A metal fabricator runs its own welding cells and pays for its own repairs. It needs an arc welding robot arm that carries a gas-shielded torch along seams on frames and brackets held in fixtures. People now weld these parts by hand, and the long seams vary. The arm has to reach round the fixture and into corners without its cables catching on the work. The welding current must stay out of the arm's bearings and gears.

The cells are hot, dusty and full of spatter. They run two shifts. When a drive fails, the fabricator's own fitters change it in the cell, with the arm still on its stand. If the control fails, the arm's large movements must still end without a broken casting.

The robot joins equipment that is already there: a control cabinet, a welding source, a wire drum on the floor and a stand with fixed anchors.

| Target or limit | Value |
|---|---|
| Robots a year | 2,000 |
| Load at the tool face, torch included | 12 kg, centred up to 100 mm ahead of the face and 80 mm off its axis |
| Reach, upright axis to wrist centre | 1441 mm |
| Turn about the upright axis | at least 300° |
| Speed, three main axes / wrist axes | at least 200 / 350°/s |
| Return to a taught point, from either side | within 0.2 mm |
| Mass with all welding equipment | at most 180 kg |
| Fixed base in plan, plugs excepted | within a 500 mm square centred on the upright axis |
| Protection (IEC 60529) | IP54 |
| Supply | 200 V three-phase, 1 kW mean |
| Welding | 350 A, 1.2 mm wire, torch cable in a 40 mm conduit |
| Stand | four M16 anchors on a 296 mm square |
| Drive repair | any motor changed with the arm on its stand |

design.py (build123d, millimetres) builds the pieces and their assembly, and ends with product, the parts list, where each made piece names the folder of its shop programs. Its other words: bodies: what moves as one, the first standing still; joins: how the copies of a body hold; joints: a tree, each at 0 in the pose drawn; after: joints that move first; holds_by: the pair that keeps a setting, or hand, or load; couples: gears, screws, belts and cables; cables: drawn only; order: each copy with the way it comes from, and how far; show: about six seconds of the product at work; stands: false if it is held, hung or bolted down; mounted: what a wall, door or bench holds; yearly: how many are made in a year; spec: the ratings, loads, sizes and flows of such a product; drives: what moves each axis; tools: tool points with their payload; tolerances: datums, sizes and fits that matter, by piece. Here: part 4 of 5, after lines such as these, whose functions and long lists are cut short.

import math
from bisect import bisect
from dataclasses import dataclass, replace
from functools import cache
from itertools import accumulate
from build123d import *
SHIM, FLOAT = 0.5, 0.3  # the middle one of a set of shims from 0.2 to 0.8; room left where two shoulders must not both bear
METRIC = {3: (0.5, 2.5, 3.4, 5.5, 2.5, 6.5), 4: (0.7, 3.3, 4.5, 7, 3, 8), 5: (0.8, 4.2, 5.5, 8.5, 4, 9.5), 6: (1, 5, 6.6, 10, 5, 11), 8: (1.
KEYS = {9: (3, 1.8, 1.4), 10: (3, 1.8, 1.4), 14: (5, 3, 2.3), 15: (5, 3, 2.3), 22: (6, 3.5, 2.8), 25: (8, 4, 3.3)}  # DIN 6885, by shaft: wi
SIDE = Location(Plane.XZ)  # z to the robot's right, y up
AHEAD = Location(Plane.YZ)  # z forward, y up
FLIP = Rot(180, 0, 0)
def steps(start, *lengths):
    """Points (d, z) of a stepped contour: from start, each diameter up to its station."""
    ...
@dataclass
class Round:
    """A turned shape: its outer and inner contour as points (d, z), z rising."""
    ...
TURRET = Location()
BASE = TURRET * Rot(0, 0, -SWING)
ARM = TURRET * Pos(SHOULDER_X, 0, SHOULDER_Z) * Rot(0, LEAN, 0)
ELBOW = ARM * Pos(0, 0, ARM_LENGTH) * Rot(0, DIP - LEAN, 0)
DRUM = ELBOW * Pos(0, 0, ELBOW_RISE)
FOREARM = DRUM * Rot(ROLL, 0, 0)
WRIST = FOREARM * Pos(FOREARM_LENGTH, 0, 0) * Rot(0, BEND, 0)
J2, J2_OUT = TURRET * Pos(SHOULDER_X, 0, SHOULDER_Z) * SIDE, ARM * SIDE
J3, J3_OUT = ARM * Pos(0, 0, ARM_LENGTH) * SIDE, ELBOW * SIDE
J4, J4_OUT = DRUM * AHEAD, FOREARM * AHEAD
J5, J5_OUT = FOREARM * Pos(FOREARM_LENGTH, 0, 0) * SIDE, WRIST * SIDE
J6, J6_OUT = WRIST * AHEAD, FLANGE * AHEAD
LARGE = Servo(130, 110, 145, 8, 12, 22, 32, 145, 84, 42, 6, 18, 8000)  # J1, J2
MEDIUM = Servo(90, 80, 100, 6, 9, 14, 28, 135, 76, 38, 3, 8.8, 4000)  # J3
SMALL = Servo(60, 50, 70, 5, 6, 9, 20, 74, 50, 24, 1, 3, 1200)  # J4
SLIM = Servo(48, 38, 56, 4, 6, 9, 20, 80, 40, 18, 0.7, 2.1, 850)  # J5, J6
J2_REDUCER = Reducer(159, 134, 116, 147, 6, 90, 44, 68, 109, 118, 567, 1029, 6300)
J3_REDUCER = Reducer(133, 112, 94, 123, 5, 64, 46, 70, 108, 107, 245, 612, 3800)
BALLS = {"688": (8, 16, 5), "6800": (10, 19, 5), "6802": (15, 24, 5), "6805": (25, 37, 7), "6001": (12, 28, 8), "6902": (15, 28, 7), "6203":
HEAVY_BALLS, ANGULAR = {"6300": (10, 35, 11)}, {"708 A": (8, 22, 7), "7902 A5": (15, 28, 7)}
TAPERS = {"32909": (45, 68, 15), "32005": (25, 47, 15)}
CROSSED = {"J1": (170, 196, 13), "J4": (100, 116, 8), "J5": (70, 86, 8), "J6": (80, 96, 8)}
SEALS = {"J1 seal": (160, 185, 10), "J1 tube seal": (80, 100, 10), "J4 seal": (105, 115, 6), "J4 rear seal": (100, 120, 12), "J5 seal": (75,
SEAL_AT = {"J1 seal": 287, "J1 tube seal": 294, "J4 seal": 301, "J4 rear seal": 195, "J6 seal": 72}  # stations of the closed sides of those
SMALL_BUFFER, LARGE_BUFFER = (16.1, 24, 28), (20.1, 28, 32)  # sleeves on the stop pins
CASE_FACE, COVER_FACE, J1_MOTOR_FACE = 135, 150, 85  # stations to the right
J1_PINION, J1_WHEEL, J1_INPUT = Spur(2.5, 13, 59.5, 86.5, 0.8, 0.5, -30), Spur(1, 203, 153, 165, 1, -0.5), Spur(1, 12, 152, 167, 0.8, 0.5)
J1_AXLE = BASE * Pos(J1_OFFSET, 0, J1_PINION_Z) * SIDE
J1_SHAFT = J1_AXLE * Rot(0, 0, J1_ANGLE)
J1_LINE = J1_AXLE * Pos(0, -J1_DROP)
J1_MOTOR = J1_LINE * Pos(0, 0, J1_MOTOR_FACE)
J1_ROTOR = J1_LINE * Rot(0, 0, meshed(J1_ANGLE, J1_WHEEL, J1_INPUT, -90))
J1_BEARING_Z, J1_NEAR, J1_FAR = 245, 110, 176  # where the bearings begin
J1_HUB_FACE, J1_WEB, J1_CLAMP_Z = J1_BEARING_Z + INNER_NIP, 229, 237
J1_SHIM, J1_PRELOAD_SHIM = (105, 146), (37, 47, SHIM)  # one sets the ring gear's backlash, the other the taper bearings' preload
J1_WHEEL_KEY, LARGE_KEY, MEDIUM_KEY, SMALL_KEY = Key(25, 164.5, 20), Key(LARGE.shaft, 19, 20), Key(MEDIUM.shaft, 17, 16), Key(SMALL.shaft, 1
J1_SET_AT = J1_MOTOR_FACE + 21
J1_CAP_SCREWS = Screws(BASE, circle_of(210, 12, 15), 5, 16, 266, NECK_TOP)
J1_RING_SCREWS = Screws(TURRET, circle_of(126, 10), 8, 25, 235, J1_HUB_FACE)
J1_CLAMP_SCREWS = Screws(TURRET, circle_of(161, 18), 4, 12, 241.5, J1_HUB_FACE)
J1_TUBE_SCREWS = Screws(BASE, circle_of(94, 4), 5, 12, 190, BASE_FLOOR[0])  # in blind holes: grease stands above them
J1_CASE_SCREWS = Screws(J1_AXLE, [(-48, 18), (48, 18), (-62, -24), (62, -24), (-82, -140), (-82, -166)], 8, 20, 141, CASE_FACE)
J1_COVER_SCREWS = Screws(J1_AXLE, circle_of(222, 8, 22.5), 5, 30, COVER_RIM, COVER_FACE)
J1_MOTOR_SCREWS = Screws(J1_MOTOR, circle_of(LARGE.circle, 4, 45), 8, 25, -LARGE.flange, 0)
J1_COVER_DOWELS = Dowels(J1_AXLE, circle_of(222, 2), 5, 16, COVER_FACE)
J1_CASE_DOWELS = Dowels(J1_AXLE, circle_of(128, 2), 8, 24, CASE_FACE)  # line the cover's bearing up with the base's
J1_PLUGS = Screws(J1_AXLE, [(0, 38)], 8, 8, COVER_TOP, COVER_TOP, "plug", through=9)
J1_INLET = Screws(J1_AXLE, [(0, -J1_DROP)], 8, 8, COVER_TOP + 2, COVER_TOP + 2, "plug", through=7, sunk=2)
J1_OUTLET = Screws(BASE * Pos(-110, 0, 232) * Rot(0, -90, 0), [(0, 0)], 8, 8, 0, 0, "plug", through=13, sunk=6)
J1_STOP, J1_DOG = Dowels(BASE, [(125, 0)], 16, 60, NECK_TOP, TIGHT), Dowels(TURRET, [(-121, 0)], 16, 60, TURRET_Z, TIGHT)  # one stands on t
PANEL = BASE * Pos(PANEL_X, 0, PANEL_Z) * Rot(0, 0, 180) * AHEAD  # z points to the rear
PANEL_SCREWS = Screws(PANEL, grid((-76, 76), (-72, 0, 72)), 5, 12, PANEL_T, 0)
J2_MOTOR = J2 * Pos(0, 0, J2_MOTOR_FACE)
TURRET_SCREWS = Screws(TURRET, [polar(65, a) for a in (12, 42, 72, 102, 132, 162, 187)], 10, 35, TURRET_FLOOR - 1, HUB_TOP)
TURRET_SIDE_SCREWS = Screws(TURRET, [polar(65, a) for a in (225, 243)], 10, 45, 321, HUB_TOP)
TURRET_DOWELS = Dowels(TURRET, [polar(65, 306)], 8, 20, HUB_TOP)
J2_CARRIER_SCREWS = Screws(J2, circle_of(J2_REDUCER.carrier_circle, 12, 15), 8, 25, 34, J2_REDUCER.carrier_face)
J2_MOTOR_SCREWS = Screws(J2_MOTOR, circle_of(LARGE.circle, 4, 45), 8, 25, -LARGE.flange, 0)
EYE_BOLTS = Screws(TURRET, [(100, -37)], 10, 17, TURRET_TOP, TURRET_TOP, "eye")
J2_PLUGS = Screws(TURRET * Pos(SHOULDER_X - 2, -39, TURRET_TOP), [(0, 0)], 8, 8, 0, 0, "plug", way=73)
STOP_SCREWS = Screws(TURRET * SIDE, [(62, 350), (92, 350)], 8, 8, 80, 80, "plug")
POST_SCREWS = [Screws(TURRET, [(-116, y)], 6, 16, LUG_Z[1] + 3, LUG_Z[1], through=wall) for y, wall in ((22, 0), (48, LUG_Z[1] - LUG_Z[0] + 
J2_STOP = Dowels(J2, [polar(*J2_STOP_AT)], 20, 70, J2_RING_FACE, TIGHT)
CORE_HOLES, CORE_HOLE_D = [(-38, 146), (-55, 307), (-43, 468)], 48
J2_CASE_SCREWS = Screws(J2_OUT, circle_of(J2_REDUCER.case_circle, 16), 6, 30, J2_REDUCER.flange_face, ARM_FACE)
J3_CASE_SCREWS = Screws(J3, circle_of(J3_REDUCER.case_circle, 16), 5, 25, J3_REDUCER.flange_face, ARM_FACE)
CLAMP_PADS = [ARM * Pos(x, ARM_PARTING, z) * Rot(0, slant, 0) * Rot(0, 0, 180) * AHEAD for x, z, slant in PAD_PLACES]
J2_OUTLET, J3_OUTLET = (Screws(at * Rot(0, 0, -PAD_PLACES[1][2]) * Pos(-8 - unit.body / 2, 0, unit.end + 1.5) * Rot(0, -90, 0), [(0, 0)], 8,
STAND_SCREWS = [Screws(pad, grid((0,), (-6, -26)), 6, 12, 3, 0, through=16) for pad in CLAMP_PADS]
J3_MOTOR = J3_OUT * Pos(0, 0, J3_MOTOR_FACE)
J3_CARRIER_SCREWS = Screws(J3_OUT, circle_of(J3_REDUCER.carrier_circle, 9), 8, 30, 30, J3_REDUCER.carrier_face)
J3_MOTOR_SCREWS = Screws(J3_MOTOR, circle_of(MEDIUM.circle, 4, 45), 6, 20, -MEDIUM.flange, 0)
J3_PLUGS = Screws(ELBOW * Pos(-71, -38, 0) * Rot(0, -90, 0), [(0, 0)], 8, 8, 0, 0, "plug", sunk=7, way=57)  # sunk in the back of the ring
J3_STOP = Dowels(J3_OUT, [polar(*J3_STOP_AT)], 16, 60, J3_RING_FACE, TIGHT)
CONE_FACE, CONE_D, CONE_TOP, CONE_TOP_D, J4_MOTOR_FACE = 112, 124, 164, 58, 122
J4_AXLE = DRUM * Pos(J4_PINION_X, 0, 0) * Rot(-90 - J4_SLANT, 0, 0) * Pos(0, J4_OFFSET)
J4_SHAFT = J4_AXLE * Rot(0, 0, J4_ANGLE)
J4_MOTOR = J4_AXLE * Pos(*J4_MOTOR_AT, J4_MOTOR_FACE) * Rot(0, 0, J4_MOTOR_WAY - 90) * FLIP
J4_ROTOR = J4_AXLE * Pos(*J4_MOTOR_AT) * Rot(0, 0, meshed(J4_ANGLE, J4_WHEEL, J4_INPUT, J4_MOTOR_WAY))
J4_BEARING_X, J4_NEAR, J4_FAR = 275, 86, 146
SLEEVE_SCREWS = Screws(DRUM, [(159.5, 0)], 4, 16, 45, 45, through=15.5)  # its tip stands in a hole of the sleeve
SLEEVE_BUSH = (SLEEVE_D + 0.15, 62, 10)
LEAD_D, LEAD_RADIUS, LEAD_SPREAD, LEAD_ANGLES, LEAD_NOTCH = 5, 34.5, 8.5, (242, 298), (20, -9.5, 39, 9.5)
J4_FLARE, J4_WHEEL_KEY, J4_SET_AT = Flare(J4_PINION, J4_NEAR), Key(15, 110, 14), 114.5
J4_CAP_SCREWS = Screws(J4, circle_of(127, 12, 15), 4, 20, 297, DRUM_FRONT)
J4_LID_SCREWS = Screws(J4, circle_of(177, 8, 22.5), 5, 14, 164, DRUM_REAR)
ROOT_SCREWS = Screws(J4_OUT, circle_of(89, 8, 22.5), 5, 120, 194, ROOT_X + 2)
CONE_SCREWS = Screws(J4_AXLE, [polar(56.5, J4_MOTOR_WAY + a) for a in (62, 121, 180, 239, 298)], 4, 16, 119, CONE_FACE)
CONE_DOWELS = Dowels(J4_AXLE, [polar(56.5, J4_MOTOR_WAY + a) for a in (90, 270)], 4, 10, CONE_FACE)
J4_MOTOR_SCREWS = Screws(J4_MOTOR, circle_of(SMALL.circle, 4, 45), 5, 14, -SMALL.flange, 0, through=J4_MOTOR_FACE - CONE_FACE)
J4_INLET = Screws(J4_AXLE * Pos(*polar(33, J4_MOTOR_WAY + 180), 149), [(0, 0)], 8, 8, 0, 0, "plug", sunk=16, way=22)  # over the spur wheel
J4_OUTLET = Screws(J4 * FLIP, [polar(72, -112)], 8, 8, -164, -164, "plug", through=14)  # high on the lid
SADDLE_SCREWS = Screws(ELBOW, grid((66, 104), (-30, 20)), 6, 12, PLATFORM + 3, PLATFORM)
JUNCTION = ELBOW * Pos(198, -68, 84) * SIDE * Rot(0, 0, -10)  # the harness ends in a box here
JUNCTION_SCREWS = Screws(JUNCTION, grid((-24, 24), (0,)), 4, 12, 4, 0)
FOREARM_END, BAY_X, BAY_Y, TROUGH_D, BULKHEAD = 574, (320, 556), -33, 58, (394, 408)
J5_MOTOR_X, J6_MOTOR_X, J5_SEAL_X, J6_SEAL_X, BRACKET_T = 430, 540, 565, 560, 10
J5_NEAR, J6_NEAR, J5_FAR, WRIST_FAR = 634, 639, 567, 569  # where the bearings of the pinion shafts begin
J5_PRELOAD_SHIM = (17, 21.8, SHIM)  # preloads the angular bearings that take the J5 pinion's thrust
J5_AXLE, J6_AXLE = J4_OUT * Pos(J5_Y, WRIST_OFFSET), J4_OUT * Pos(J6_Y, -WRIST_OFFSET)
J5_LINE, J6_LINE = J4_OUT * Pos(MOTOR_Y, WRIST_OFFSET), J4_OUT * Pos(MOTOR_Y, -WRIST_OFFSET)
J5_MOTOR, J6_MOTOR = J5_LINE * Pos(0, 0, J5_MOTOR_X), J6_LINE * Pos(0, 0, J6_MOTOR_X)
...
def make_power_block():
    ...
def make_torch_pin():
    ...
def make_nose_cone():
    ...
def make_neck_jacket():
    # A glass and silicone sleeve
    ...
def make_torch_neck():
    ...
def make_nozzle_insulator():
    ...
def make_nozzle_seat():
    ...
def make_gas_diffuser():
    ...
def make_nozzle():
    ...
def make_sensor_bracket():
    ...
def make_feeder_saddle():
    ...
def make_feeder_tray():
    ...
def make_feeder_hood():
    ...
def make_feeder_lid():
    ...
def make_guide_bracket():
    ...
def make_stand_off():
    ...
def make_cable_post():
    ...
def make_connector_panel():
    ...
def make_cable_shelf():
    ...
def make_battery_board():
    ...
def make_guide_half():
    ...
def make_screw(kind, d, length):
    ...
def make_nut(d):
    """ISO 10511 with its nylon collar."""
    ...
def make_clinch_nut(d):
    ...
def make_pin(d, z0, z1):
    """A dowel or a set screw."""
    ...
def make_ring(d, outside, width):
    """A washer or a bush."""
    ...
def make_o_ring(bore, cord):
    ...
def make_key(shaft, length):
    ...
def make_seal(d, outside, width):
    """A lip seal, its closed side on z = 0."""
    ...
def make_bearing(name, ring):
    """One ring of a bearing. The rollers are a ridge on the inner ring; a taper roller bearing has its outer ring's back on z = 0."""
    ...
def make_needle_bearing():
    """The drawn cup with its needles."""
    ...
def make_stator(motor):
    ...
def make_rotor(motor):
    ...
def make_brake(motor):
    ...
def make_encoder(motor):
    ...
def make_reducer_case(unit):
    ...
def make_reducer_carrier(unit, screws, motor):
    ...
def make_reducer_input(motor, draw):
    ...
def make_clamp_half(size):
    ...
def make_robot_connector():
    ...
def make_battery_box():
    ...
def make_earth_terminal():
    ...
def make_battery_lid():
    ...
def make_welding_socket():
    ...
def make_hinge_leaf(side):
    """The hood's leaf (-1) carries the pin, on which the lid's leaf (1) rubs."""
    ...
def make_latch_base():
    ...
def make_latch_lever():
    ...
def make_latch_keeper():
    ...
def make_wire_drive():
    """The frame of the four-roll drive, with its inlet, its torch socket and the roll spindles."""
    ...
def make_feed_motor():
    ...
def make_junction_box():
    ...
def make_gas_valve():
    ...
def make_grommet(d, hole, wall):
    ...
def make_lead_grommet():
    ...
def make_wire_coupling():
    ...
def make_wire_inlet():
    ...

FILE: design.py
def make_inlet_nut():
    with BuildPart() as nut:
        with BuildSketch():
            RegularPolygon(INLET_NUT[0] / 2, 6, major_radius=False)
            Circle(INLET_THREAD[0] / 2, mode=Mode.SUBTRACT)
        extrude(amount=INLET_NUT[1])
    return nut.part


def make_contact_tip():
    return turned(Round(steps(-TIP_SCREW.length, (TIP_SCREW.d, 0), (8, 19)) + [(5, 27)], steps(-TIP_SCREW.length, (1.4, 27)), 0.3))


def make_power_pin():
    across, start, end = POWER_HEXAGON
    with BuildPart() as pin:
        turn(Round(steps(-POWER_THREAD.length, (POWER_THREAD.d, 0), (22, 4), (15, end), (28, POWER_PIN_LENGTH)), steps(-POWER_THREAD.length, (6.5, POWER_PIN_LENGTH))).outline())
        with BuildSketch(Plane.XY.offset(start)):
            RegularPolygon(across / 2, 6, major_radius=False)
            Circle(5, mode=Mode.SUBTRACT)
        extrude(amount=end - start)
    return pin.part


def make_sensor_socket():
    return turned(Round(steps(-SENSOR_SOCKET.length, (SENSOR_SOCKET.d, 0), (11, 5))))


def make_seam_sensor():
    # Its finger is drawn in, as it is for welding; to feel for the seam it runs out past the nozzle
    with BuildPart() as sensor:
        prism(box(-36, -13, 60, 13, 3), 0, 16)
        prism(box(-34, 10, -14, 34, 3), 1, 15)
        turn(Round(steps(-70, (14, -36)), edge=1).outline(), Pos(0, 0, 8) * AHEAD)
        turn(Round(steps(46, (20, 92), (13, 152), (16, 162)), edge=1).outline(), Pos(0, 0, -4) * AHEAD)
        rods(SENSOR_SCREWS.d, 0, 10, points=SENSOR_SCREWS.points, mode=Mode.SUBTRACT)
    return sensor.part


# ================================================================ assembly
def screws(*sets):
    return [at * make_screw(s.kind, s.d, s.length) for s in sets for at in s.places()]


def nuts(*sets):
    return [at * FLIP * make_nut(s.d) for s in sets for at in s.places(s.face)]


def clinch_nuts(*sets):
    return [at * FLIP * make_clinch_nut(s.d) for s in sets for at in s.places(s.face)]


def dowels(*sets):
    return [at * make_pin(pins.d + pins.over, 0, pins.length) for pins in sets for at in pins.places()]


def buffers(size, *sets):
    return [at_z(at, pins.length / 2) * make_ring(*size) for pins in sets for at in pins.places()]


def keyed(at, key):
    return at * key.place * make_key(key.shaft, key.length)


def clamps(size, seats):
    return [at * side * make_clamp_half(size) for at in seats for side in (Pos(), Pos(0, 0, size[3]) * FLIP)]


def at_z(place, z):
    return place * Pos(0, 0, z)


J3_MOTOR_TURNED = J3_MOTOR * Rot(0, 0, 180)
# name: bearing, place, body of the outer ring, body of the inner ring
BEARINGS = {
    "J1 bearing": ("J1", at_z(BASE, J1_BEARING_Z), "base", "turret"), "J1 near bearing": ("32909", at_z(J1_AXLE, J1_NEAR), "base", "J1 shaft"), "J1 far bearing": ("32005", at_z(J1_AXLE, J1_FAR + 15) * FLIP, "base", "J1 shaft"),
    "J1 drive bearing": ("6300", at_z(J1_LINE, J1_INPUT.end), "base", "J1 rotor"),
    "J4 bearing": ("J4", at_z(J4, J4_BEARING_X), "elbow", "forearm"), "J4 near bearing": ("6203", at_z(J4_AXLE, J4_NEAR), "elbow", "J4 shaft"), "J4 far bearing": ("6001", at_z(J4_AXLE, J4_FAR), "elbow", "J4 shaft"),
    "J5 bearing": ("J5", at_z(J5, J5_FACE), "forearm", "wrist"), "J5 near bearing": ("7902 A5", at_z(J5_AXLE, J5_NEAR), "forearm", "J5 shaft"), "J5 far bearing": ("708 A", at_z(J5_AXLE, J5_FAR), "forearm", "J5 shaft"),
    "J5 drive bearing": ("688", at_z(J5_LINE, WRIST_FAR), "forearm", "J5 rotor"),
    "J6 bearing": ("J6", at_z(J6, 58), "wrist", "flange"), "J6 near bearing": ("6902", at_z(J6_AXLE, J6_NEAR), "forearm", "J6 shaft"), "J6 far bearing": ("688", at_z(J6_AXLE, WRIST_FAR), "forearm", "J6 shaft"),
    "Cross near bearing": ("6802", at_z(J5_OUT, J5_FACE), "wrist", "cross shaft"), "Cross far bearing": ("6802", at_z(J5_OUT, 79), "wrist", "cross shaft"),
    "Cross outer bearing": ("6805", at_z(J5, CROSS_OUTER), "forearm", "cross shaft"), "Side far bearing": ("6800", at_z(SIDE_AXLE, -36), "wrist", "side shaft")}


def ring_of(name, ring):
    return BEARINGS[name][1] * make_bearing(BEARINGS[name][0], ring)


if __name__ == "__main__":
    assembly = Compound(children=[
        BASE * make_base(),  # Base-1
        BASE * make_j1_tube(),  # J1 tube-1
        BASE * make_j1_liner(),  # J1 liner-1
        at_z(BASE, 202.4) * make_o_ring(78, 2),  # J1 O-ring-1
        at_z(J1_AXLE, 191) * make_ring(*J1_PRELOAD_SHIM),  # J1 preload shim-1
        BASE * make_j1_cap(),  # J1 cap-1
        at_z(BASE, SEAL_AT["J1 seal"]) * FLIP * make_seal(*SEALS["J1 seal"]),  # J1 seal-1
        J1_AXLE * make_j1_gear_case(),  # J1 gear case-1
        J1_AXLE * make_j1_cover(),  # J1 cover-1
        J1_MOTOR * make_stator(LARGE),  # Large stator-1
        J1_MOTOR * make_brake(LARGE),  # Large brake-1
        J1_MOTOR * make_encoder(LARGE),  # Large encoder-1
        PANEL * make_connector_panel(),  # Connector panel-1
        SHELF * make_cable_shelf(),  # Cable shelf-1
        *screws(SHELF_SCREWS),  # Shelf screw
        *clamps(MOTOR_CABLE_CLAMP, [MOTOR_CABLE_SEAT]),  # Motor cable clamp
        *screws(*BASE_CLAMP_SCREWS),  # Base clamp screw
        CONNECTOR * make_robot_connector(),  # Robot connector-1
        WELD_SOCKET * make_welding_socket(),  # Welding socket-1
        BATTERY_BOX * make_battery_box(),  # Battery box-1
        BATTERY_BOX * make_battery_lid(),  # Battery lid-1
        *[BATTERY_BOX * Pos(*at) * make_pin(CELL[0], 3 - CELL[1], 3) for at in CELLS],  # Cell
        BOARD * make_battery_board(),  # Battery board-1
        EARTH_LUG * make_earth_terminal(),  # Earth terminal-1
        *screws(J1_TUBE_SCREWS),  # J1 tube screw
        *screws(J1_CAP_SCREWS),  # J1 cap screw
        *screws(J1_CASE_SCREWS),  # J1 case screw
        *screws(J1_COVER_SCREWS),  # J1 cover screw
        *screws(J1_MOTOR_SCREWS),  # J1 motor screw
        *screws(J1_PLUGS, J1_INLET, J1_OUTLET),  # J1 grease plug
        *screws(PANEL_SCREWS),  # Panel screw
        *screws(CONNECTOR_SCREWS, WELD_SOCKET_SCREWS),  # Connector screw
        *screws(BATTERY_SCREWS),  # Battery screw
        *screws(BOARD_SCREWS),  # Board screw
        *screws(EARTH_SCREWS),  # Earth screw
        *dowels(J1_COVER_DOWELS),  # J1 cover dowel
        *dowels(J1_CASE_DOWELS),  # J1 case dowel
        *[pin.places()[0] * make_j1_stop_pin() for pin in (J1_STOP, J1_DOG)],  # J1 stop pin
        *buffers(SMALL_BUFFER, J1_STOP),  # J1 buffer
        J1_SHAFT * make_j1_pinion_shaft(),  # J1 pinion shaft-1
        J1_SHAFT * make_j1_wheel(),  # J1 wheel-1
        keyed(J1_SHAFT, J1_WHEEL_KEY),  # J1 wheel key-1
        at_z(J1_ROTOR, J1_MOTOR_FACE) * make_rotor(LARGE),  # Large rotor-1
        keyed(at_z(J1_ROTOR, J1_MOTOR_FACE), LARGE_KEY),  # Large key-1
        J1_ROTOR * make_j1_motor_pinion(),  # J1 motor pinion-1
        at_z(J1_ROTOR * radial(J1_SET_AT, 90), LARGE.shaft / 2 + 6) * make_pin(6, -6, 0),  # J1 set screw-1
        TURRET * make_turret(),  # Turret-1
        TURRET * make_j1_hub(),  # J1 hub-1
        TURRET * make_j1_clamp_ring(),  # J1 clamp ring-1
        *screws(J1_CLAMP_SCREWS),  # J1 clamp screw
        TURRET * make_j1_ring_gear(),  # J1 ring gear-1
        at_z(TURRET, J1_HUB_FACE - SHIM) * make_j1_shim(),  # J1 shim-1
        at_z(TURRET, SEAL_AT["J1 tube seal"]) * FLIP * make_seal(*SEALS["J1 tube seal"]),  # J1 tube seal-1
        J2 * make_reducer_carrier(J2_REDUCER, J2_CARRIER_SCREWS, LARGE),  # J2 carrier-1
        J2_MOTOR * make_stator(LARGE),  # Large stator-2
        J2_MOTOR * make_brake(LARGE),  # Large brake-2
        J2_MOTOR * make_encoder(LARGE),  # Large encoder-2
        WIRE_INLET * make_wire_inlet(),  # Wire inlet-1
        at_z(WIRE_INLET, -3) * FLIP * make_inlet_nut(),  # Wire inlet nut-1
        TURRET * make_cable_post(),  # Cable post-1
        *screws(J1_RING_SCREWS),  # J1 ring screw
        *screws(TURRET_SCREWS),  # Turret screw
        *screws(TURRET_SIDE_SCREWS),  # Turret long screw
        *screws(J2_CARRIER_SCREWS),  # J2 carrier screw
        *screws(J2_MOTOR_SCREWS),  # J2 motor screw
        *screws(EYE_BOLTS),  # Lifting eye
        *screws(J2_PLUGS),  # J2 grease plug
        *screws(STOP_SCREWS),  # Transport plug
        *screws(*POST_SCREWS),  # Post screw
        *dowels(TURRET_DOWELS),  # Turret dowel
        J2_STOP.places()[0] * make_j2_stop_pin(),  # J2 stop pin-1
        *buffers(LARGE_BUFFER, J2_STOP),  # J2 buffer

        J3_STOP.places()[0] * make_arm_stop_pin(),  # Arm stop pin-1
        *buffers(SMALL_BUFFER, J3_STOP),  # Arm buffer
        J2_MOTOR * make_rotor(LARGE),  # Large rotor-2
        keyed(J2_MOTOR, LARGE_KEY),  # Large key-2
        J2 * make_reducer_input(LARGE, J2_DRAW_SCREW),  # J2 input gear-1
        *screws(J2_DRAW_SCREW),  # J2 draw screw
        ARM * make_lower_arm(),  # Lower arm-1
        J2_OUT * make_reducer_case(J2_REDUCER),  # J2 reducer case-1
        J3 * make_reducer_case(J3_REDUCER),  # J3 reducer case-1
        at_z(J2_OUT, 91.4) * make_o_ring(130, 2),  # J2 O-ring-1
        at_z(J3, 91.4) * make_o_ring(108, 2),  # J3 O-ring-1
        *[J2_OUT * Pos(*at) * make_core_plug() for at in CORE_HOLES],  # Core plug
        *[at * make_stand_off() for at in CLAMP_PADS],  # Stand-off
        *screws(J2_CASE_SCREWS),  # J2 case screw
        *screws(J3_CASE_SCREWS),  # J3 case screw
        *screws(*STAND_SCREWS),  # Stand-off screw
        *screws(J2_OUTLET, J3_OUTLET),  # Arm grease plug
        ELBOW * make_elbow_housing(),  # Elbow housing-1
        J3_OUT * make_reducer_carrier(J3_REDUCER, J3_CARRIER_SCREWS, MEDIUM),  # J3 carrier-1
        J3_MOTOR_TURNED * make_stator(MEDIUM),  # Medium stator-1
        J3_MOTOR_TURNED * make_brake(MEDIUM),  # Medium brake-1
        J3_MOTOR_TURNED * make_encoder(MEDIUM),  # Medium encoder-1
        J4_AXLE * make_j4_pinion_housing(),  # J4 pinion housing-1
        J4_MOTOR * make_stator(SMALL),  # Small stator-1
        J4_MOTOR * make_brake(SMALL),  # Small brake-1
        J4_MOTOR * make_encoder(SMALL),  # Small encoder-1
        J4 * make_j4_cap(),  # J4 cap-1
        at_z(J4, SEAL_AT["J4 seal"]) * FLIP * make_seal(*SEALS["J4 seal"]),  # J4 seal-1
        J4 * make_j4_lid(),  # J4 lid-1
        at_z(J4, SEAL_AT["J4 rear seal"]) * make_seal(*SEALS["J4 rear seal"]),  # J4 rear seal-1
        at_z(J4, 174.4) * make_o_ring(160, 2),  # J4 O-ring-1
        J4 * make_j4_sleeve(),  # J4 sleeve-1
        *[J4 * Rot(0, 0, angle) * make_lead_grommet() for angle in LEAD_ANGLES],  # Lead grommet
        *screws(SLEEVE_SCREWS),  # Sleeve screw
        *screws(J3_CARRIER_SCREWS),  # J3 carrier screw
        *screws(J3_MOTOR_SCREWS),  # J3 motor screw
        *screws(J3_PLUGS),  # J3 grease plug
        *screws(J4_CAP_SCREWS),  # J4 cap screw
        *screws(J4_LID_SCREWS),  # J4 lid screw
        *screws(CONE_SCREWS),  # J4 housing screw
        *screws(J4_MOTOR_SCREWS),  # J4 motor screw
        *screws(J4_INLET, J4_OUTLET),  # J4 grease plug
        *dowels(CONE_DOWELS),  # J4 housing dowel
        DRUM * make_feeder_saddle(),  # Feeder saddle-1
        DRUM * make_feeder_tray(),  # Feeder tray-1
        DRUM * make_feeder_hood(),  # Feeder hood-1
        *[at * make_hinge_leaf(-1) for at in HINGES],  # Hood leaf
        LATCH * make_latch_base(),  # Latch base-1
        DRUM * make_wire_drive(),  # Wire drive-1
        FEED_MOTOR * make_feed_motor(),  # Feed motor-1
        *screws(FEED_MOTOR_SCREWS),  # Feed motor screw
        JUNCTION * make_junction_box(),  # Junction box-1
        *screws(JUNCTION_SCREWS),  # Junction screw
        *[DRUM * SIDE * Pos(*at, -6) * make_ring(10, FEED_ROLL_D, 14) for at in FEED_ROLLS],  # Feed roll
        DRUM * make_gas_valve(),  # Gas valve-1
        *[J4 * Pos(*at, FEEDER_X[0]) * make_grommet(BRANCH_D, FEEDER_PORT_D, SHEET) for at in FEEDER_PORTS],  # Grommet
        *[at * make_guide_bracket() for at in (DRUM, DRUM * FLIP)],  # Guide bracket
        *[at * make_guide_half() for at in GUIDE_HALVES],  # Guide half
        GUIDE_END * make_wire_coupling(),  # Wire coupling-1
        *screws(SADDLE_SCREWS),  # Saddle screw
        *screws(*TRAY_SCREWS),  # Tray screw
        *clinch_nuts(*TRAY_SCREWS),  # Tray nut
        *screws(HOOD_SCREWS),  # Hood screw
        *clinch_nuts(HOOD_SCREWS),  # Hood nut
        *screws(*HINGE_SCREWS),  # Hinge screw
        *clinch_nuts(*HINGE_SCREWS),  # Hinge nut
        *screws(LATCH_SCREWS),  # Latch screw
        *clinch_nuts(LATCH_SCREWS),  # Latch nut
        *screws(GUIDE_SCREWS),  # Guide screw
        *nuts(GUIDE_SCREWS),  # Guide nut
        *screws(GUIDE_END_SCREWS),  # Guide end screw
        *nuts(GUIDE_END_SCREWS),  # Guide end nut
        *screws(GUIDE_BRACKET_SCREWS),  # Guide bracket screw
        *clinch_nuts(GUIDE_BRACKET_SCREWS),  # Guide bracket nut
        *screws(DRIVE_SCREWS),  # Wire drive screw
        *screws(VALVE_SCREWS),  # Valve screw
        *screws(ELBOW_CLAMP_SCREWS),  # Elbow clamp screw
        DRUM * make_feeder_lid(),  # Feeder lid-1
        *[at * make_hinge_leaf(1) for at in HINGES],  # Lid leaf
        LATCH * make_latch_keeper(),  # Latch keeper-1
        LATCH * make_latch_lever(),  # Latch lever-1
        J3_MOTOR * make_rotor(MEDIUM),  # Medium rotor-1
        keyed(J3_MOTOR, MEDIUM_KEY),  # Medium key-1
        J3_OUT * make_reducer_input(MEDIUM, J3_DRAW_SCREW),  # J3 input gear-1
        *screws(J3_DRAW_SCREW),  # J3 draw screw
        J4_SHAFT * make_j4_pinion_shaft(),  # J4 pinion shaft-1
        J4_SHAFT * make_j4_wheel(),  # J4 wheel-1
        keyed(J4_SHAFT, J4_WHEEL_KEY),  # J4 wheel key-1
        at_z(J4_ROTOR, J4_MOTOR_FACE) * FLIP * make_rotor(SMALL),  # Small rotor-1
        keyed(at_z(J4_ROTOR, J4_MOTOR_FACE) * FLIP, SMALL_KEY),  # Small key-1
        J4_ROTOR * make_j4_motor_pinion(),  # J4 motor pinion-1
        at_z(J4_ROTOR * radial(J4_SET_AT, 90), 7.5) * make_pin(3, -3, 0),  # Set screw-1
        FOREARM * make_forearm(),  # Forearm-1
        FOREARM * make_side_cover(),  # Side cover-1
        J4_OUT * make_j4_hub(),  # J4 hub-1
        J4_OUT * make_j4_spacer(),  # J4 spacer-1
        J4_OUT * make_j4_ring_gear(),  # J4 ring gear-1
        J4_OUT * make_j4_seal_track(),  # J4 seal track-1
        at_z(J4_OUT, BULKHEAD[1] - 11) * make_ring(*SLEEVE_BUSH),  # Sleeve bush-1
        *[at * make_motor_bracket() for at in BRACKETS],  # Motor bracket
        J5_MOTOR * make_stator(SLIM),  # Slim stator-1
        J5_MOTOR * make_brake(SLIM),  # Slim brake-1
        J5_MOTOR * make_encoder(SLIM),  # Slim encoder-1
        J6_MOTOR * make_stator(SLIM),  # Slim stator-2
        J6_MOTOR * make_brake(SLIM),  # Slim brake-2
        J6_MOTOR * make_encoder(SLIM),  # Slim encoder-2
        at_z(J6_LINE, J6_SEAL_X) * make_seal(*SEALS["J6 pinion seal"]),  # J6 pinion seal-1
        at_z(J5_LINE, J5_SEAL_X) * make_seal(*SEALS["J5 drive seal"]),  # J5 drive seal-1
        at_z(J5_AXLE, J5_FAR - SHIM) * make_ring(*J5_PRELOAD_SHIM),  # J5 preload shim-1
        FOREARM * make_wrist_housing(),  # Wrist housing-1
        J5 * make_j5_cap(),  # J5 cap-1
        at_z(J5, 58.8) * make_seal(*SEALS["J5 seal"]),  # J5 seal-1
        J5 * make_wrist_cover(),  # Wrist cover-1
        at_z(J5, 100.3) * make_o_ring(91, 1.5),  # Wrist O-ring-1
        *screws(ROOT_SCREWS),  # Root screw
        *screws(*BRACKET_SCREWS),  # Bracket screw
        *screws(*WRIST_MOTOR_SCREWS),  # Wrist motor screw
        *screws(*SIDE_COVER_SCREWS),  # Side cover screw
        *screws(WRIST_SCREWS),  # Wrist screw
        *screws(J5_CAP_SCREWS),  # J5 cap screw
        *screws(WRIST_COVER_SCREWS),  # Wrist cover screw
        *dowels(WRIST_DOWELS),  # Wrist dowel
        *dowels(*BRACKET_DOWELS),  # Bracket dowel
        *screws(WRIST_INLET, WRIST_OUTLET),  # Wrist grease plug
        J5_SHAFT * make_j5_pinion_shaft(),  # J5 pinion shaft-1
        at_z(J5_SHAFT, WHEEL_X + WHEEL_LENGTH) * FLIP * make_j5_wheel(),  # J5 wheel-1
        keyed(J5_SHAFT, WRIST_KEY),  # Wrist key-1
        at_z(J5_ROTOR, J5_MOTOR_X) * make_rotor(SLIM),  # Slim rotor-1
        keyed(at_z(J5_ROTOR, J5_MOTOR_X), SMALL_KEY),  # Small key-2
        J5_ROTOR * make_j5_drive_shaft(),  # J5 drive shaft-1
        at_z(J5_ROTOR * radial(J5_SET_AT, 90), 7.5) * make_pin(3, -3, 0),  # Set screw-2
        J6_SHAFT * make_j6_pinion_shaft(),  # J6 pinion shaft-1
        at_z(J6_SHAFT, WHEEL_X) * make_j6_wheel(),  # J6 wheel-1
        keyed(J6_SHAFT, WRIST_KEY),  # Wrist key-2
        at_z(J6_ROTOR, J6_MOTOR_X) * make_rotor(SLIM),  # Slim rotor-2
        keyed(at_z(J6_ROTOR, J6_MOTOR_X), SMALL_KEY),  # Small key-3
        J6_ROTOR * make_j6_motor_pinion(),  # J6 motor pinion-1
        at_z(J6_ROTOR * radial(J6_SET_AT, 90), 7.5) * make_pin(3, -3, 0),  # Set screw-3
        WRIST * make_wrist_body(),  # Wrist body-1
        J5_OUT * make_j5_seal_track(),  # J5 seal track-1
        at_z(SIDE_AXLE, SIDE_NEAR) * make_needle_bearing(),  # Side needle bearing-1
        J5_OUT * make_j5_ring_gear(),  # J5 ring gear-1
        at_z(J5_OUT, J5_SEAT) * make_j5_shim(),  # J5 shim-1
        SIDE_AXLE * make_side_plug(),  # Side plug-1
        J6 * make_j6_cap(),  # J6 cap-1
        at_z(J6, SEAL_AT["J6 seal"]) * FLIP * make_seal(*SEALS["J6 seal"]),  # J6 seal-1
        at_z(J6, 33) * make_seal(*SEALS["J6 rear seal"]),  # J6 rear seal-1
        *screws(J5_RING_SCREWS),  # J5 ring screw
        *screws(J6_CAP_SCREWS),  # J6 cap screw
        *dowels(J6_CAP_DOWELS),  # J6 cap dowel
        CROSS_SHAFT * make_cross_shaft(),  # Cross shaft-1
        CROSS_SHAFT * make_j6_ring_gear(),  # J6 ring gear-1
        keyed(CROSS_SHAFT, CROSS_KEY),  # Cross key-1
        at_z(CROSS_SHAFT, CROSS_SCREWS.head - CROSS_WASHER[2]) * make_ring(*CROSS_WASHER),  # Cross shaft washer-1
        CROSS_SHAFT * make_cross_spacer(),  # Cross spacer-1
        at_z(CROSS_SHAFT, J5_FACE - CORNER_SHIM[2]) * make_ring(*CORNER_SHIM),  # Corner shim-1
        at_z(CROSS_SHAFT, 84) * make_ring(*J6_SHIM),  # J6 shim-1
        *screws(CROSS_SCREWS),  # Cross shaft screw
        SIDE_SHAFT * make_side_pinion(),  # Side pinion-1
        J6_OUT * make_tool_flange(),  # Tool flange-1
        J6_OUT * make_j6_gear(),  # J6 gear-1
        J6_OUT * make_j6_collar(),  # J6 collar-1
        J6_OUT * make_torch_mount(),  # Torch mount-1
        J6_OUT * make_breakaway_disc(),  # Breakaway disc-1
        J6_OUT * make_torch_housing(),  # Torch housing-1
        J6_OUT * make_torch_sleeve(),  # Torch sleeve-1
        J6_OUT * make_power_block(),  # Power block-1
        J6_OUT * make_nose_cone(),  # Nose cone-1
        J6_OUT * make_torch_neck(),  # Torch neck-1
        J6_OUT * make_neck_jacket(),  # Neck jacket-1
        at_z(J6_OUT, sum(NECK_GROOVE[1:]) / 2) * make_o_ring(NECK_D, 1.5),  # Neck O-ring-1
        *screws(NECK_SCREWS),  # Neck clamp screw
        J6_OUT * radial(TORCH_PIN_AT, 270) * make_torch_pin(),  # Torch pin-1
        POWER_THREAD.at * make_power_pin(),  # Power pin-1
        NOZZLE_AT * make_nozzle_insulator(),  # Nozzle insulator-1
        NOZZLE_AT * make_ring(*NOZZLE_WASHER),  # Nozzle washer-1
        NOZZLE_AT * make_nozzle_seat(),  # Nozzle seat-1
        NOZZLE_AT * turned(SPATTER_GUARD),  # Spatter guard-1
        NOZZLE_AT * make_gas_diffuser(),  # Gas diffuser-1
        at_z(NOZZLE_AT, TIP_SCREW.face) * make_contact_tip(),  # Contact tip-1
        NOZZLE_AT * make_nozzle(),  # Nozzle-1
        SENSOR_PLATE * make_sensor_bracket(),  # Sensor bracket-1
        SENSOR_SOCKET.places()[0] * make_sensor_socket(),  # Sensor socket-1
        SENSOR * make_seam_sensor(),  # Seam sensor-1
        *screws(J6_GEAR_SCREWS),  # J6 gear screw
        *screws(TOOL_SCREWS),  # Tool screw
        *screws(DISC_SCREWS),  # Disc screw
        *screws(TORCH_SCREWS),  # Torch screw
        *screws(SENSOR_PLATE_SCREWS),  # Sensor bracket screw
        *screws(SENSOR_SCREWS),  # Sensor screw
        *dowels(TOOL_DOWELS),  # Tool dowel
        *clamps(HARNESS_CLAMP, [*HARNESS_SEATS, BASE_HARNESS_SEAT]),  # Harness clamp
        *clamps(BUNDLE_CLAMP, [*BUNDLE_SEATS, BASE_BUNDLE_SEAT]),  # Bundle clamp
        *screws(*HARNESS_SCREWS),  # Harness screw
        *nuts(*HARNESS_SCREWS),  # Harness nut
        *screws(*BUNDLE_SCREWS),  # Bundle screw
        *nuts(*BUNDLE_SCREWS),  # Bundle nut
        ring_of("J1 bearing", "outer"),  # J1 bearing outer-1
        ring_of("J1 bearing", "inner"),  # J1 bearing inner-1
        ring_of("J1 near bearing", "outer"),  # J1 near bearing outer-1
        ring_of("J1 near bearing", "inner"),  # J1 near bearing inner-1
        ring_of("J1 far bearing", "outer"),  # J1 far bearing outer-1
        ring_of("J1 far bearing", "inner"),  # J1 far bearing inner-1
        ring_of("J1 drive bearing", "outer"),  # J1 drive bearing outer-1
        ring_of("J1 drive bearing", "inner"),  # J1 drive bearing inner-1
        ring_of("J4 bearing", "outer"),  # J4 bearing outer-1
        ring_of("J4 bearing", "inner"),  # J4 bearing inner-1
        ring_of("J4 near bearing", "outer"),  # J4 near bearing outer-1
        ring_of("J4 near bearing", "inner"),  # J4 near bearing inner-1
        ring_of("J4 far bearing", "outer"),  # J4 far bearing outer-1
        ring_of("J4 far bearing", "inner"),  # J4 far bearing inner-1
        ring_of("J5 bearing", "outer"),  # J5 bearing outer-1
        ring_of("J5 bearing", "inner"),  # J5 bearing inner-1
        ring_of("J5 near bearing", "outer"),  # J5 near bearing outer-1
        ring_of("J5 near bearing", "inner"),  # J5 near bearing inner-1
        ring_of("J5 far bearing", "outer"),  # J5 far bearing outer-1
        ring_of("J5 far bearing", "inner"),  # J5 far bearing inner-1
        ring_of("J5 drive bearing", "outer"),  # J5 drive bearing outer-1
        ring_of("J5 drive bearing", "inner"),  # J5 drive bearing inner-1
        ring_of("J6 bearing", "outer"),  # J6 bearing outer-1
        ring_of("J6 bearing", "inner"),  # J6 bearing inner-1
        ring_of("J6 near bearing", "outer"),  # J6 near bearing outer-1
        ring_of("J6 near bearing", "inner"),  # J6 near bearing inner-1
        ring_of("J6 far bearing", "outer"),  # J6 far bearing outer-1
        ring_of("J6 far bearing", "inner"),  # J6 far bearing inner-1
        ring_of("Cross near bearing", "outer"),  # Cross near bearing outer-1
        ring_of("Cross near bearing", "inner"),  # Cross near bearing inner-1
        ring_of("Cross far bearing", "outer"),  # Cross far bearing outer-1
        ring_of("Cross far bearing", "inner"),  # Cross far bearing inner-1
        ring_of("Cross outer bearing", "outer"),  # Cross outer bearing outer-1
        ring_of("Cross outer bearing", "inner"),  # Cross outer bearing inner-1
        ring_of("Side far bearing", "outer"),  # Side far bearing outer-1
        ring_of("Side far bearing", "inner"),  # Side far bearing inner-1
    ])

# ================================================================ product
SCREWS = {
    "J1 tube screw": [J1_TUBE_SCREWS], "J1 cap screw": [J1_CAP_SCREWS], "J1 case screw": [J1_CASE_SCREWS], "J1 cover screw": [J1_COVER_SCREWS], "J1 motor screw": [J1_MOTOR_SCREWS],
    "J1 grease plug": [J1_PLUGS, J1_INLET, J1_OUTLET], "Panel screw": [PANEL_SCREWS], "Connector screw": [CONNECTOR_SCREWS, WELD_SOCKET_SCREWS], "Battery screw": [BATTERY_SCREWS], "Board screw": [BOARD_SCREWS],
    "Earth screw": [EARTH_SCREWS], "J1 ring screw": [J1_RING_SCREWS], "Turret screw": [TURRET_SCREWS], "Turret long screw": [TURRET_SIDE_SCREWS], "J2 carrier screw": [J2_CARRIER_SCREWS],
    "J2 motor screw": [J2_MOTOR_SCREWS], "Lifting eye": [EYE_BOLTS], "J2 grease plug": [J2_PLUGS], "Transport plug": [STOP_SCREWS], "Post screw": POST_SCREWS,
    "J2 draw screw": [J2_DRAW_SCREW], "J2 case screw": [J2_CASE_SCREWS], "J3 case screw": [J3_CASE_SCREWS], "Stand-off screw": STAND_SCREWS, "J3 carrier screw": [J3_CARRIER_SCREWS],
    "J3 motor screw": [J3_MOTOR_SCREWS], "J3 grease plug": [J3_PLUGS], "J4 cap screw": [J4_CAP_SCREWS], "J4 lid screw": [J4_LID_SCREWS], "J4 housing screw": [CONE_SCREWS],
    "J4 motor screw": [J4_MOTOR_SCREWS], "J4 grease plug": [J4_INLET, J4_OUTLET], "Feed motor screw": [FEED_MOTOR_SCREWS], "Junction screw": [JUNCTION_SCREWS], "Saddle screw": [SADDLE_SCREWS],
    "Tray screw": TRAY_SCREWS, "Hood screw": [HOOD_SCREWS], "Hinge screw": HINGE_SCREWS, "Latch screw": [LATCH_SCREWS], "Guide screw": [GUIDE_SCREWS], "Guide end screw": [GUIDE_END_SCREWS],
    "Guide bracket screw": [GUIDE_BRACKET_SCREWS], "Wire drive screw": [DRIVE_SCREWS], "Valve screw": [VALVE_SCREWS], "Elbow clamp screw": [ELBOW_CLAMP_SCREWS],
    "J3 draw screw": [J3_DRAW_SCREW], "Root screw": [ROOT_SCREWS], "Bracket screw": BRACKET_SCREWS, "Wrist motor screw": WRIST_MOTOR_SCREWS, "Side cover screw": SIDE_COVER_SCREWS,
    "Wrist screw": [WRIST_SCREWS], "J5 cap screw": [J5_CAP_SCREWS], "Wrist cover screw": [WRIST_COVER_SCREWS], "J5 ring screw": [J5_RING_SCREWS], "J6 cap screw": [J6_CAP_SCREWS],
    "Cross shaft screw": [CROSS_SCREWS], "J6 gear screw": [J6_GEAR_SCREWS], "Tool screw": [TOOL_SCREWS], "Disc screw": [DISC_SCREWS], "Torch screw": [TORCH_SCREWS],
    "Sensor bracket screw": [SENSOR_PLATE_SCREWS], "Sensor screw": [SENSOR_SCREWS], "Harness screw": HARNESS_SCREWS, "Bundle screw": BUNDLE_SCREWS,
    "Arm grease plug": [J2_OUTLET, J3_OUTLET], "Wrist grease plug": [WRIST_INLET, WRIST_OUTLET], "Sleeve screw": [SLEEVE_SCREWS], "Neck clamp screw": [NECK_SCREWS],
    "J1 clamp screw": [J1_CLAMP_SCREWS], "Shelf screw": [SHELF_SCREWS], "Base clamp screw": BASE_CLAMP_SCREWS}
NUTS = {f"{name} nut": SCREWS[f"{name} screw"] for name in ("Tray", "Hood", "Hinge", "Latch", "Guide", "Guide end", "Guide bracket", "Harness", "Bundle")}
DOWELS = {"J1 cover dowel": J1_COVER_DOWELS, "Turret dowel": TURRET_DOWELS, "J4 housing dowel": CONE_DOWELS, "Wrist dowel": WRIST_DOWELS, "Tool dowel": TOOL_DOWELS, "J1 case dowel": J1_CASE_DOWELS, "J6 cap dowel": J6_CAP_DOWELS}
COUNT = {"Cell": 4, "Core plug": 3, "Stand-off": 2, "Lead grommet": 2, "Hood leaf": 2, "Feed roll": 4, "Grommet": 2, "Guide bracket": 2, "Guide half": 2, "Lid leaf": 2, "Motor bracket": 2, "Harness clamp": 10, "Bundle clamp": 8,
         "J1 stop pin": 2, "Motor cable clamp": 2, "Bracket dowel": 4,
         **{name: sum(len(s.points) for s in sets) for name, sets in {**SCREWS, **NUTS}.items()}, **{name: len(pins.points) for name, pins in DOWELS.items()}}
LINKS = {
    "base": ["Base", "J1 tube", "J1 liner", "J1 O-ring", "J1 preload shim", "J1 cap", "J1 seal", "J1 gear case", "J1 cover", "Large stator-1", "Large brake-1", "Large encoder-1",
        "Connector panel", "Robot connector", "Welding socket", "Battery box", "Battery lid", "Cell", "Battery board", "Earth terminal", "J1 tube screw", "J1 cap screw", "J1 case screw",
        "J1 cover screw", "J1 motor screw", "J1 grease plug", "Panel screw", "Connector screw", "Battery screw", "Board screw", "Earth screw", "J1 cover dowel",
        "J1 case dowel", "J1 stop pin-1", "J1 buffer", "Cable shelf", "Shelf screw", "Motor cable clamp", "Base clamp screw"],
    "J1 shaft": ["J1 pinion shaft", "J1 wheel", "J1 wheel key"],
    "J1 rotor": ["Large rotor-1", "Large key-1", "J1 motor pinion", "J1 set screw"],
    "turret": ["Turret", "J1 hub", "J1 ring gear", "J1 shim", "J1 tube seal", "J2 carrier", "Large stator-2", "Large brake-2", "Large encoder-2", "Wire inlet", "Wire inlet nut", "Cable post",
        "J1 ring screw", "Turret screw", "Turret long screw", "J2 carrier screw", "J2 motor screw", "Lifting eye", "J2 grease plug", "Transport plug", "Post screw", "Turret dowel",
        "J1 stop pin-2", "J2 stop pin", "J2 buffer", "J1 clamp ring", "J1 clamp screw"],
    "J2 rotor": ["Large rotor-2", "Large key-2", "J2 input gear", "J2 draw screw"],
    "lower arm": ["Lower arm", "J2 reducer case", "J3 reducer case", "J2 O-ring", "J3 O-ring", "Core plug", "Stand-off", "J2 case screw", "J3 case screw", "Stand-off screw", "Arm grease plug"],
    "elbow": ["Elbow housing", "J3 carrier", "Medium stator", "Medium brake", "Medium encoder", "J4 pinion housing", "Small stator-1", "Small brake-1", "Small encoder-1", "J4 cap", "J4 seal",
        "J4 lid", "J4 rear seal", "J4 O-ring", "J4 sleeve", "Lead grommet", "J3 carrier screw", "J3 motor screw", "J3 grease plug", "J4 cap screw", "J4 lid screw", "J4 housing screw",
        "J4 motor screw", "J4 grease plug", "J4 housing dowel", "Feeder saddle", "Feeder tray", "Feeder hood", "Hood leaf", "Latch base", "Wire drive", "Feed motor", "Feed motor screw",
        "Junction box", "Junction screw", "Feed roll", "Gas valve", "Grommet", "Guide bracket", "Guide half", "Wire coupling", "Saddle screw", "Tray nut", "Tray screw", "Hood nut",
        "Hood screw", "Hinge nut", "Hinge screw", "Latch nut", "Latch screw", "Guide nut", "Guide screw", "Guide end nut", "Guide end screw", "Guide bracket nut", "Guide bracket screw",
        "Wire drive screw", "Valve screw", "Elbow clamp screw", "Sleeve screw", "Arm stop pin", "Arm buffer"],
    "lid": ["Feeder lid", "Lid leaf", "Latch keeper"],
    "latch": ["Latch lever"],
    "J3 rotor": ["Medium rotor", "Medium key", "J3 input gear", "J3 draw screw"],
    "J4 shaft": ["J4 pinion shaft", "J4 wheel", "J4 wheel key"],
    "J4 rotor": ["Small rotor-1", "Small key-1", "J4 motor pinion", "Set screw-1"],
    "forearm": ["Forearm", "Side cover", "J4 hub", "J4 spacer", "J4 ring gear", "J4 seal track", "Sleeve bush", "Motor bracket", "Slim stator-1", "Slim brake-1", "Slim encoder-1", "Slim stator-2",
        "Slim brake-2", "Slim encoder-2", "J6 pinion seal", "Wrist housing", "J5 cap", "J5 seal", "Wrist cover", "Wrist O-ring", "Root screw", "Bracket screw", "Wrist motor screw",
        "Side cover screw", "Wrist screw", "J5 cap screw", "Wrist cover screw", "Wrist dowel", "Bracket dowel", "J5 drive seal", "J5 preload shim", "Wrist grease plug-1"],
    "J5 shaft": ["J5 pinion shaft", "J5 wheel", "Wrist key-1"],
    "J5 rotor": ["Slim rotor-1", "Small key-2", "J5 drive shaft", "Set screw-2"],
    "J6 shaft": ["J6 pinion shaft", "J6 wheel", "Wrist key-2"],
    "J6 rotor": ["Slim rotor-2", "Small key-3", "J6 motor pinion", "Set screw-3"],
    "wrist": ["Wrist body", "J5 ring gear", "J5 shim", "Side plug", "J6 cap", "J6 seal", "J6 rear seal", "J5 ring screw", "J6 cap screw", "J6 cap dowel",
        "J5 seal track", "Side needle bearing", "Wrist grease plug-2"],
    "cross shaft": ["Cross shaft", "J6 ring gear", "Cross key", "Cross shaft washer", "Cross spacer", "Corner shim", "J6 shim", "Cross shaft screw"],
    "side shaft": ["Side pinion"],
    "flange": ["Tool flange", "J6 gear", "J6 collar", "Torch mount", "Breakaway disc", "Torch housing", "Torch sleeve", "Power block", "Nose cone", "Torch neck", "Neck jacket", "Neck O-ring", "Neck clamp screw", "Torch pin", "Power pin",
        "Nozzle insulator", "Nozzle washer", "Nozzle seat", "Spatter guard", "Gas diffuser", "Contact tip", "Nozzle", "Sensor bracket", "Sensor socket", "Seam sensor", "J6 gear screw", "Tool screw", "Disc screw", "Torch screw",
        "Sensor bracket screw", "Sensor screw", "Tool dowel"],
}


def copies(*names):
    """Every copy of the pieces named; a copy's or a group's name stands for itself, a bearing's for both rings."""
    out = []
    for name in names:
        if name in BEARINGS:
            out += [f"{name} outer-1", f"{name} inner-1"]
        elif name[0] == "@" or name.rpartition("-")[2].isdigit():
            out.append(name)
        else:
            out += [f"{name}-{k + 1}" for k in range(COUNT.get(name, 1))]
    return out


def batch(name, k, size=2):
    return [f"{name}-{size * k + i + 1}" for i in range(size)]


def point(place, *at):
    return [round(v, 3) for v in (place * Pos(*at)).position]


def way(place, *along):
    return [round(v, 6) for v in (place * Pos(*along)).position - place.position]


def motor(size, k=1):
    return [f"{size} {part}-{k}" for part in ("stator", "rotor", "brake", "encoder")]


YELLOW, BLACK, RED = "#f2cd00 paint", "#1b1917 paint", "#b5301f plastic"
MADE = [
    ("cast iron", BLACK, ["Base"]), ("ductile iron", YELLOW, ["Turret"]),
    ("aluminium A356", YELLOW, ["Lower arm", "Elbow housing", "Forearm"]), ("aluminium A380", YELLOW, ["Side cover"]),
    ("aluminium A356", BLACK, ["J1 gear case", "J1 cover", "J4 pinion housing", "Wrist housing", "Wrist body"]),
    ("case-hardening steel 16MnCr5", "ground steel", ["J1 ring gear", "J1 pinion shaft", "J1 wheel", "J1 motor pinion", "J4 ring gear", "J4 pinion shaft", "J4 wheel", "J4 motor pinion", "J5 drive shaft", "J6 motor pinion",
                                                      "J5 wheel", "J6 wheel", "J5 pinion shaft", "J6 pinion shaft", "J5 ring gear", "J6 ring gear", "Cross shaft", "Side pinion", "J6 gear", "J5 seal track"]),
    ("steel C45", "blackened steel", ["J1 hub", "J1 tube", "J4 hub", "J4 seal track", "J5 cap", "Cross spacer", "Tool flange"]),
    ("spring steel", "steel", ["J1 shim", "J5 shim"]), ("aluminium 7075-T6", "aluminium", ["J4 spacer"]), ("PVC", "grey plastic", ["J1 liner"]),
    ("aluminium 6061-T6", BLACK, ["J1 cap", "J4 cap", "J4 lid", "Wrist cover", "J6 cap", "Side plug"]),
    ("aluminium 6061-T6", "aluminium", ["J4 sleeve", "Motor bracket", "Torch mount", "Torch housing", "Sensor bracket"]), ("PTFE", "#d8d2c6 plastic", ["Nose cone"]),
    ("phenolic laminate", "black plastic", ["Breakaway disc", "Torch sleeve", "Torch pin"]), ("PTFE", "black plastic", ["Nozzle insulator"]),
    ("brass C360", "brass", ["Power block", "Gas diffuser"]), ("copper", "copper", ["Torch neck"]), ("copper", "nickel", ["Nozzle"]),
    ("mild steel S235", BLACK, ["Connector panel"]), ("structural steel S355", BLACK, ["Cable post", "Stand-off"]),
    ("aluminium 5052-H32", BLACK, ["Feeder saddle", "Feeder tray", "Feeder hood", "Feeder lid", "Guide bracket"]),
    ("PA6-GF30", "black plastic", ["Guide half"]), ("PP", "black plastic", ["Core plug"]), ("FR4", "green plastic", ["Battery board"]),
    ("steel C45", "blackened steel", ["J1 clamp ring", "Arm stop pin"]), ("alloy steel 42CrMo4", "blackened steel", ["J1 stop pin", "J2 stop pin", "J6 collar"]),
    ("aluminium 6061-T6", "aluminium", ["Cable shelf"]), ("brass C360", "brass", ["Nozzle seat"])]
PIECES = {name: {"folder": name.lower().replace(" ", "_").replace("-", "_"), "material": material, "finish": finish} for material, finish, names in MADE for name in names}
PIECES["Torch neck"]["threads"] = [{"male": False, "d": 12, "pitch": 1.75, "from": point(J6_OUT.inverse() * NOZZLE_AT, 0, 0, 0), "to": point(J6_OUT.inverse() * NOZZLE_AT, 0, 0, -NECK_THREAD)}]
PIECES["Gas diffuser"]["threads"] = [{"male": True, "d": 12, "pitch": 1.75, "from": [0, 0, -3], "to": [0, 0, DIFFUSER.outside[0][1]]}]
for name, male, (d, pitch, _), start, end in (("Nozzle seat", True, NOZZLE_THREAD, *SEAT_THREAD), ("Nozzle", False, NOZZLE_THREAD, 14, 14 + NOZZLE_THREAD[2]),
                                              ("Torch sleeve", True, NOSE_THREAD, 289 - NOSE_THREAD[2], 289), ("Nose cone", False, NOSE_THREAD, 281, 281 + NOSE_THREAD[2])):
    PIECES[name]["threads"] = [{"male": male, "d": d, "pitch": pitch, "from": [0, 0, start], "to": [0, 0, end]}]


def bought(name, material, finish, grams, **more):
    return {"bought": name, "material": material, "finish": finish, "grams": round(grams, 1), **more}


def threads(frame, screws, depth):
    return [{"male": False, "d": screws.d, "pitch": METRIC[screws.d][0], "from": point(frame.inverse() * at, 0, 0, 0), "to": point(frame.inverse() * at, 0, 0, -depth)} for at in screws.places(screws.face)]


def stem(screws):
    return [{"male": True, "d": screws.d, "pitch": METRIC[screws.d][0], "from": [0, 0, 0], "to": [0, 0, -screws.length]}]


for name, (s, *_) in SCREWS.items():
    special = {"plug": ("screw plug M8 with sealing collar", 6), "eye": ("eye bolt DIN580 M10, 230 kg", 93)}.get(s.kind)
    PIECES[name] = bought(special[0], "steel", "brass" if s.kind == "eye" else "blackened steel", special[1], threads=stem(s)) if special else {"bought": f"{s.kind} M{s.d}x{s.length}", "finish": "blackened steel" if s.kind == "ISO4762" else "zinc steel"}
PIECES["Side cover screw"]["finish"] = YELLOW
# the sheet that each self-clinching nut sits in
SHEET_OF = {"Tray nut": 8 * ["tray"], "Hood nut": 2 * ["tray"], "Guide bracket nut": 4 * ["tray"], "Hinge nut": 4 * ["hood", "lid"], "Latch nut": ["lid", "lid", "tray", "tray"]}
CLINCHED = {f"{name}-{k + 1}": (f"Feeder {sheets[k]}", at) for name, sheets in SHEET_OF.items() for k, at in enumerate(at for s in NUTS[name] for at in s.places())}
PIECES |= {name: {"bought": f"{'CLINCH' if name in SHEET_OF else 'ISO10511'} M{sets[0].d}"} for name, sets in NUTS.items()}
PIECES |= {name: {"bought": f"ISO2338 {pins.d}x{pins.length}"} for name, pins in DOWELS.items()}
PIECES |= {name: bought("rotary shaft seal {} x {} x {}, nbr".format(*size), "rubber NBR", "black rubber", (size[1] ** 2 - size[0] ** 2) * size[2] / 600) for name, size in SEALS.items()}
for name, key in {"J1 wheel key": J1_WHEEL_KEY, "Large key": LARGE_KEY, "Medium key": MEDIUM_KEY, "Small key": SMALL_KEY, "J4 wheel key": J4_WHEEL_KEY, "Wrist key": WRIST_KEY, "Cross key": CROSS_KEY}.items():
    grade = "alloy steel 42CrMo4" if key is WRIST_KEY else "steel C45"
    PIECES[name] = {"bought": f"parallel key DIN6885 A {KEYS[key.shaft][0]} x {min(KEYS[key.shaft][0], 7)} x {key.length}, {grade}", "material": grade, "finish": "steel"}
for name, (kind, *_) in BEARINGS.items():
    sold = "crossed roller bearing {} x {} x {}, slim".format(*CROSSED[kind]) if kind in CROSSED else next(f"{words} {kind}" for words, sizes in (
        ("BEARING", BALLS), ("deep groove ball bearing", HEAVY_BALLS), ("angular contact ball bearing", ANGULAR), ("taper roller bearing", TAPERS)) if kind in sizes)
    PIECES |= {f"{name} {ring}": {"bought": sold, "material": "bearing steel 100Cr6", "finish": "ground steel"} for ring in ("outer", "inner")}
for size, servo in {"Large": LARGE, "Medium": MEDIUM, "Small": SMALL, "Slim": SLIM}.items():
    sold = f"AC servo motor 200 V, {servo.square} mm flange, {servo.rated} N m, peak {servo.peak} N m, 5000 rpm, with 24 V spring brake, absolute encoder and shaft seal, IP67"
    PIECES |= {f"{size} {part}": bought(sold, material, finish, servo.grams * share) for part, material, finish, share in (("stator", "steel", BLACK, 0.6), ("rotor", "steel", "steel", 0.22), ("brake", "steel", "blackened steel", 0.14), ("encoder", "PBT-GF30", RED, 0.04))}
PIECES["Large rotor"]["threads"], PIECES["Medium rotor"]["threads"] = threads(J2_MOTOR, J2_DRAW_SCREW, 16), threads(J3_MOTOR, J3_DRAW_SCREW, 16)
for joint, unit, frame, bolts in (("J2", J2_REDUCER, J2, J2_CARRIER_SCREWS), ("J3", J3_REDUCER, J3_OUT, J3_CARRIER_SCREWS)):
    sold = f"cycloidal reducer, {unit.flange} mm flange, with main bearings and seal, {unit.ratio} to 1, {unit.rated} N m"
    PIECES |= {f"{joint} reducer case": bought(sold, "steel", "blackened steel", unit.grams * 0.35), f"{joint} carrier": bought(sold, "steel", "steel", unit.grams * 0.61, threads=threads(frame, bolts, 19)), f"{joint} input gear": bought(sold, "steel", "ground steel", unit.grams * 0.04)}
FEED_UNIT, BATTERY_UNIT = "four-roll wire drive for 0.9 to 1.6 mm wire, with 42 V 100 W disc gear motor and tacho", "battery box for four C cells, with screwed lid"
PIECES |= {
    "J1 O-ring": {"bought": "ORING 78x2"}, "J2 O-ring": {"bought": "ORING 130x2"}, "J3 O-ring": {"bought": "ORING 108x2"}, "J4 O-ring": {"bought": "ORING 160x2"}, "Wrist O-ring": {"bought": "ORING 91x1.5"},
    "J1 set screw": {"bought": "ISO4026 M6x6"}, "Set screw": {"bought": "ISO4026 M3x3"}, "Neck O-ring": {"bought": "ORING 18x1.5"},
    "Neck jacket": bought("insulating sleeving 18 x 22, glass braid and silicone, 250 C, 4 kV", "silicone", "#d8d2c6 rubber", 18),
    "Side needle bearing": bought("drawn cup needle bearing HK0709", "bearing steel 100Cr6", "steel", 2.6), "Bracket dowel": bought("hardened and ground pull dowel 5 r6 x 16", "bearing steel 100Cr6", "ground steel", 2.2),
    **{name: bought("polyurethane buffer sleeve {} x {} x {}, 90 Shore A".format(*size), "TPU", "black rubber", grams) for name, size, grams in (("J1 buffer", SMALL_BUFFER, 8), ("J2 buffer", LARGE_BUFFER, 11), ("Arm buffer", SMALL_BUFFER, 8))},
    "Cross shaft washer": bought("large washer {} x {} x {}".format(*CROSS_WASHER), "steel", "zinc steel", 3.4), "Earth terminal": bought("crimp lug M5 for the earth wire", "copper", "tin", 2),
    "Sleeve bush": bought("plain polymer bush 60 x 62 x 10", "acetal (POM)", "grey plastic", 3),
    "Robot connector": bought("modular heavy-duty bulkhead connector 24B, keyed, 250 V: 6 x 40 A, 12 x 16 A, 24 x 10 A and earth", "aluminium", "grey paint", 380),
    "Welding socket": bought("bulkhead socket for welding current 500 A, gas and feeder control", "PA6-GF30", "black plastic", 180),
    "Battery box": bought(BATTERY_UNIT, "ABS", "black plastic", 70, threads=threads(BATTERY_BOX, BOARD_SCREWS, 7)), "Battery lid": bought(BATTERY_UNIT, "ABS", "black plastic", 20),
    "Cell": bought("alkaline cell LR14, 1.5 V", "steel", "nickel", 68),
    "Harness clamp": bought("twin cable clamp half, 2 x 14 mm", "PP", "black plastic", 18), "Bundle clamp": bought("pipe clamp half DIN3015 group 5, 35 mm", "PP", "black plastic", 24),
    "Motor cable clamp": bought("cable clamp half, 10 mm, for stacking", "PP", "black plastic", 12),
    **{name: bought("friction hinge 40 x 40, holding torque 0.5 N m", "zinc", BLACK, 24) for name in ("Hood leaf", "Lid leaf")},
    **{name: bought("draw latch 44 mm, 250 N, held shut past centre", "steel", "blackened steel", 14) for name in ("Latch base", "Latch lever")}, "Latch keeper": bought("keeper for draw latch", "steel", "blackened steel", 9),
    **{name: bought("shim ring {} x {} x {}, from a set".format(*size), "steel", "steel", grams) for name, size, grams in (("J1 preload shim", J1_PRELOAD_SHIM, 2.6), ("Corner shim", CORNER_SHIM, 0.1), ("J6 shim", J6_SHIM, 0.7), ("J5 preload shim", J5_PRELOAD_SHIM, 0.6))},
    "Wire drive": bought(FEED_UNIT, "PA6-GF30", "black plastic", 750, threads=threads(DRUM, DRIVE_SCREWS, 12)), "Feed motor": bought(FEED_UNIT, "steel", "zinc steel", 900, threads=threads(FEED_MOTOR, FEED_MOTOR_SCREWS, 12)), "Feed roll": bought(FEED_UNIT, "steel", "ground steel", 68),
    "Gas valve": bought("solenoid gas valve 24 V 5 W, G1/8", "brass", "brass", 150, threads=threads(DRUM, VALVE_SCREWS, 9)),
    "Grommet": bought("cord grip grommet, 16 mm cable, 22 mm hole, 3 mm wall", "rubber", "black rubber", 5), "Lead grommet": bought("cord grip grommet for a 19 mm notch, slit, for two 5 mm cables", "rubber", "black rubber", 3),
    "Wire coupling": bought("quick coupling for 11 mm wire conduit", "PA6", "#d9601c plastic", 45),
    "Wire inlet": bought("insulating bulkhead fitting M16 x 1.5 for 11 mm wire conduit", "PA6", "black plastic", 9, threads=[{"male": True, "d": INLET_THREAD[0], "pitch": INLET_THREAD[1], "from": [0, 0, 0], "to": [0, 0, -INLET_THREAD[2]]}]),
    "Wire inlet nut": bought("lock nut M16 x 1.5", "PA6", "black plastic", 1.3, threads=[{"male": False, "d": INLET_THREAD[0], "pitch": INLET_THREAD[1], "from": [0, 0, 0], "to": [0, 0, INLET_NUT[1]]}]),
    "Spatter guard": bought("ceramic spatter guard for a 350 A welding torch", "alumina ceramic", "white", 15), "Nozzle washer": bought("ceramic washer {} x {} x {}".format(*NOZZLE_WASHER), "alumina ceramic", "white", 2.3),
    "Contact tip": bought("contact tip M6 x 35 for 1.2 mm wire", "copper", "copper", 13, threads=stem(TIP_SCREW)),
    "Power pin": bought("swivel end fitting M10 of the torch cable, 350 A, bored for gas and liner", "brass", "brass", 220, threads=stem(POWER_THREAD)),
    "Sensor socket": bought("sensor socket M8, four poles, keyed", "brass", "nickel", 6, threads=stem(SENSOR_SOCKET)),
    "Junction box": bought("potted splitter of the cable harness, 250 V 20 A, with six flying leads that plug in at the motors", "PA6-GF30", "black plastic", 80),
    "Seam sensor": bought("tactile seam sensor 24 V, with a finger that runs out 80 mm", "aluminium", "bronze", 220, threads=threads(SENSOR, SENSOR_SCREWS, 10))}

CLAMPED = [("turret", 0), ("lower arm", 1), ("lower arm", 2)]
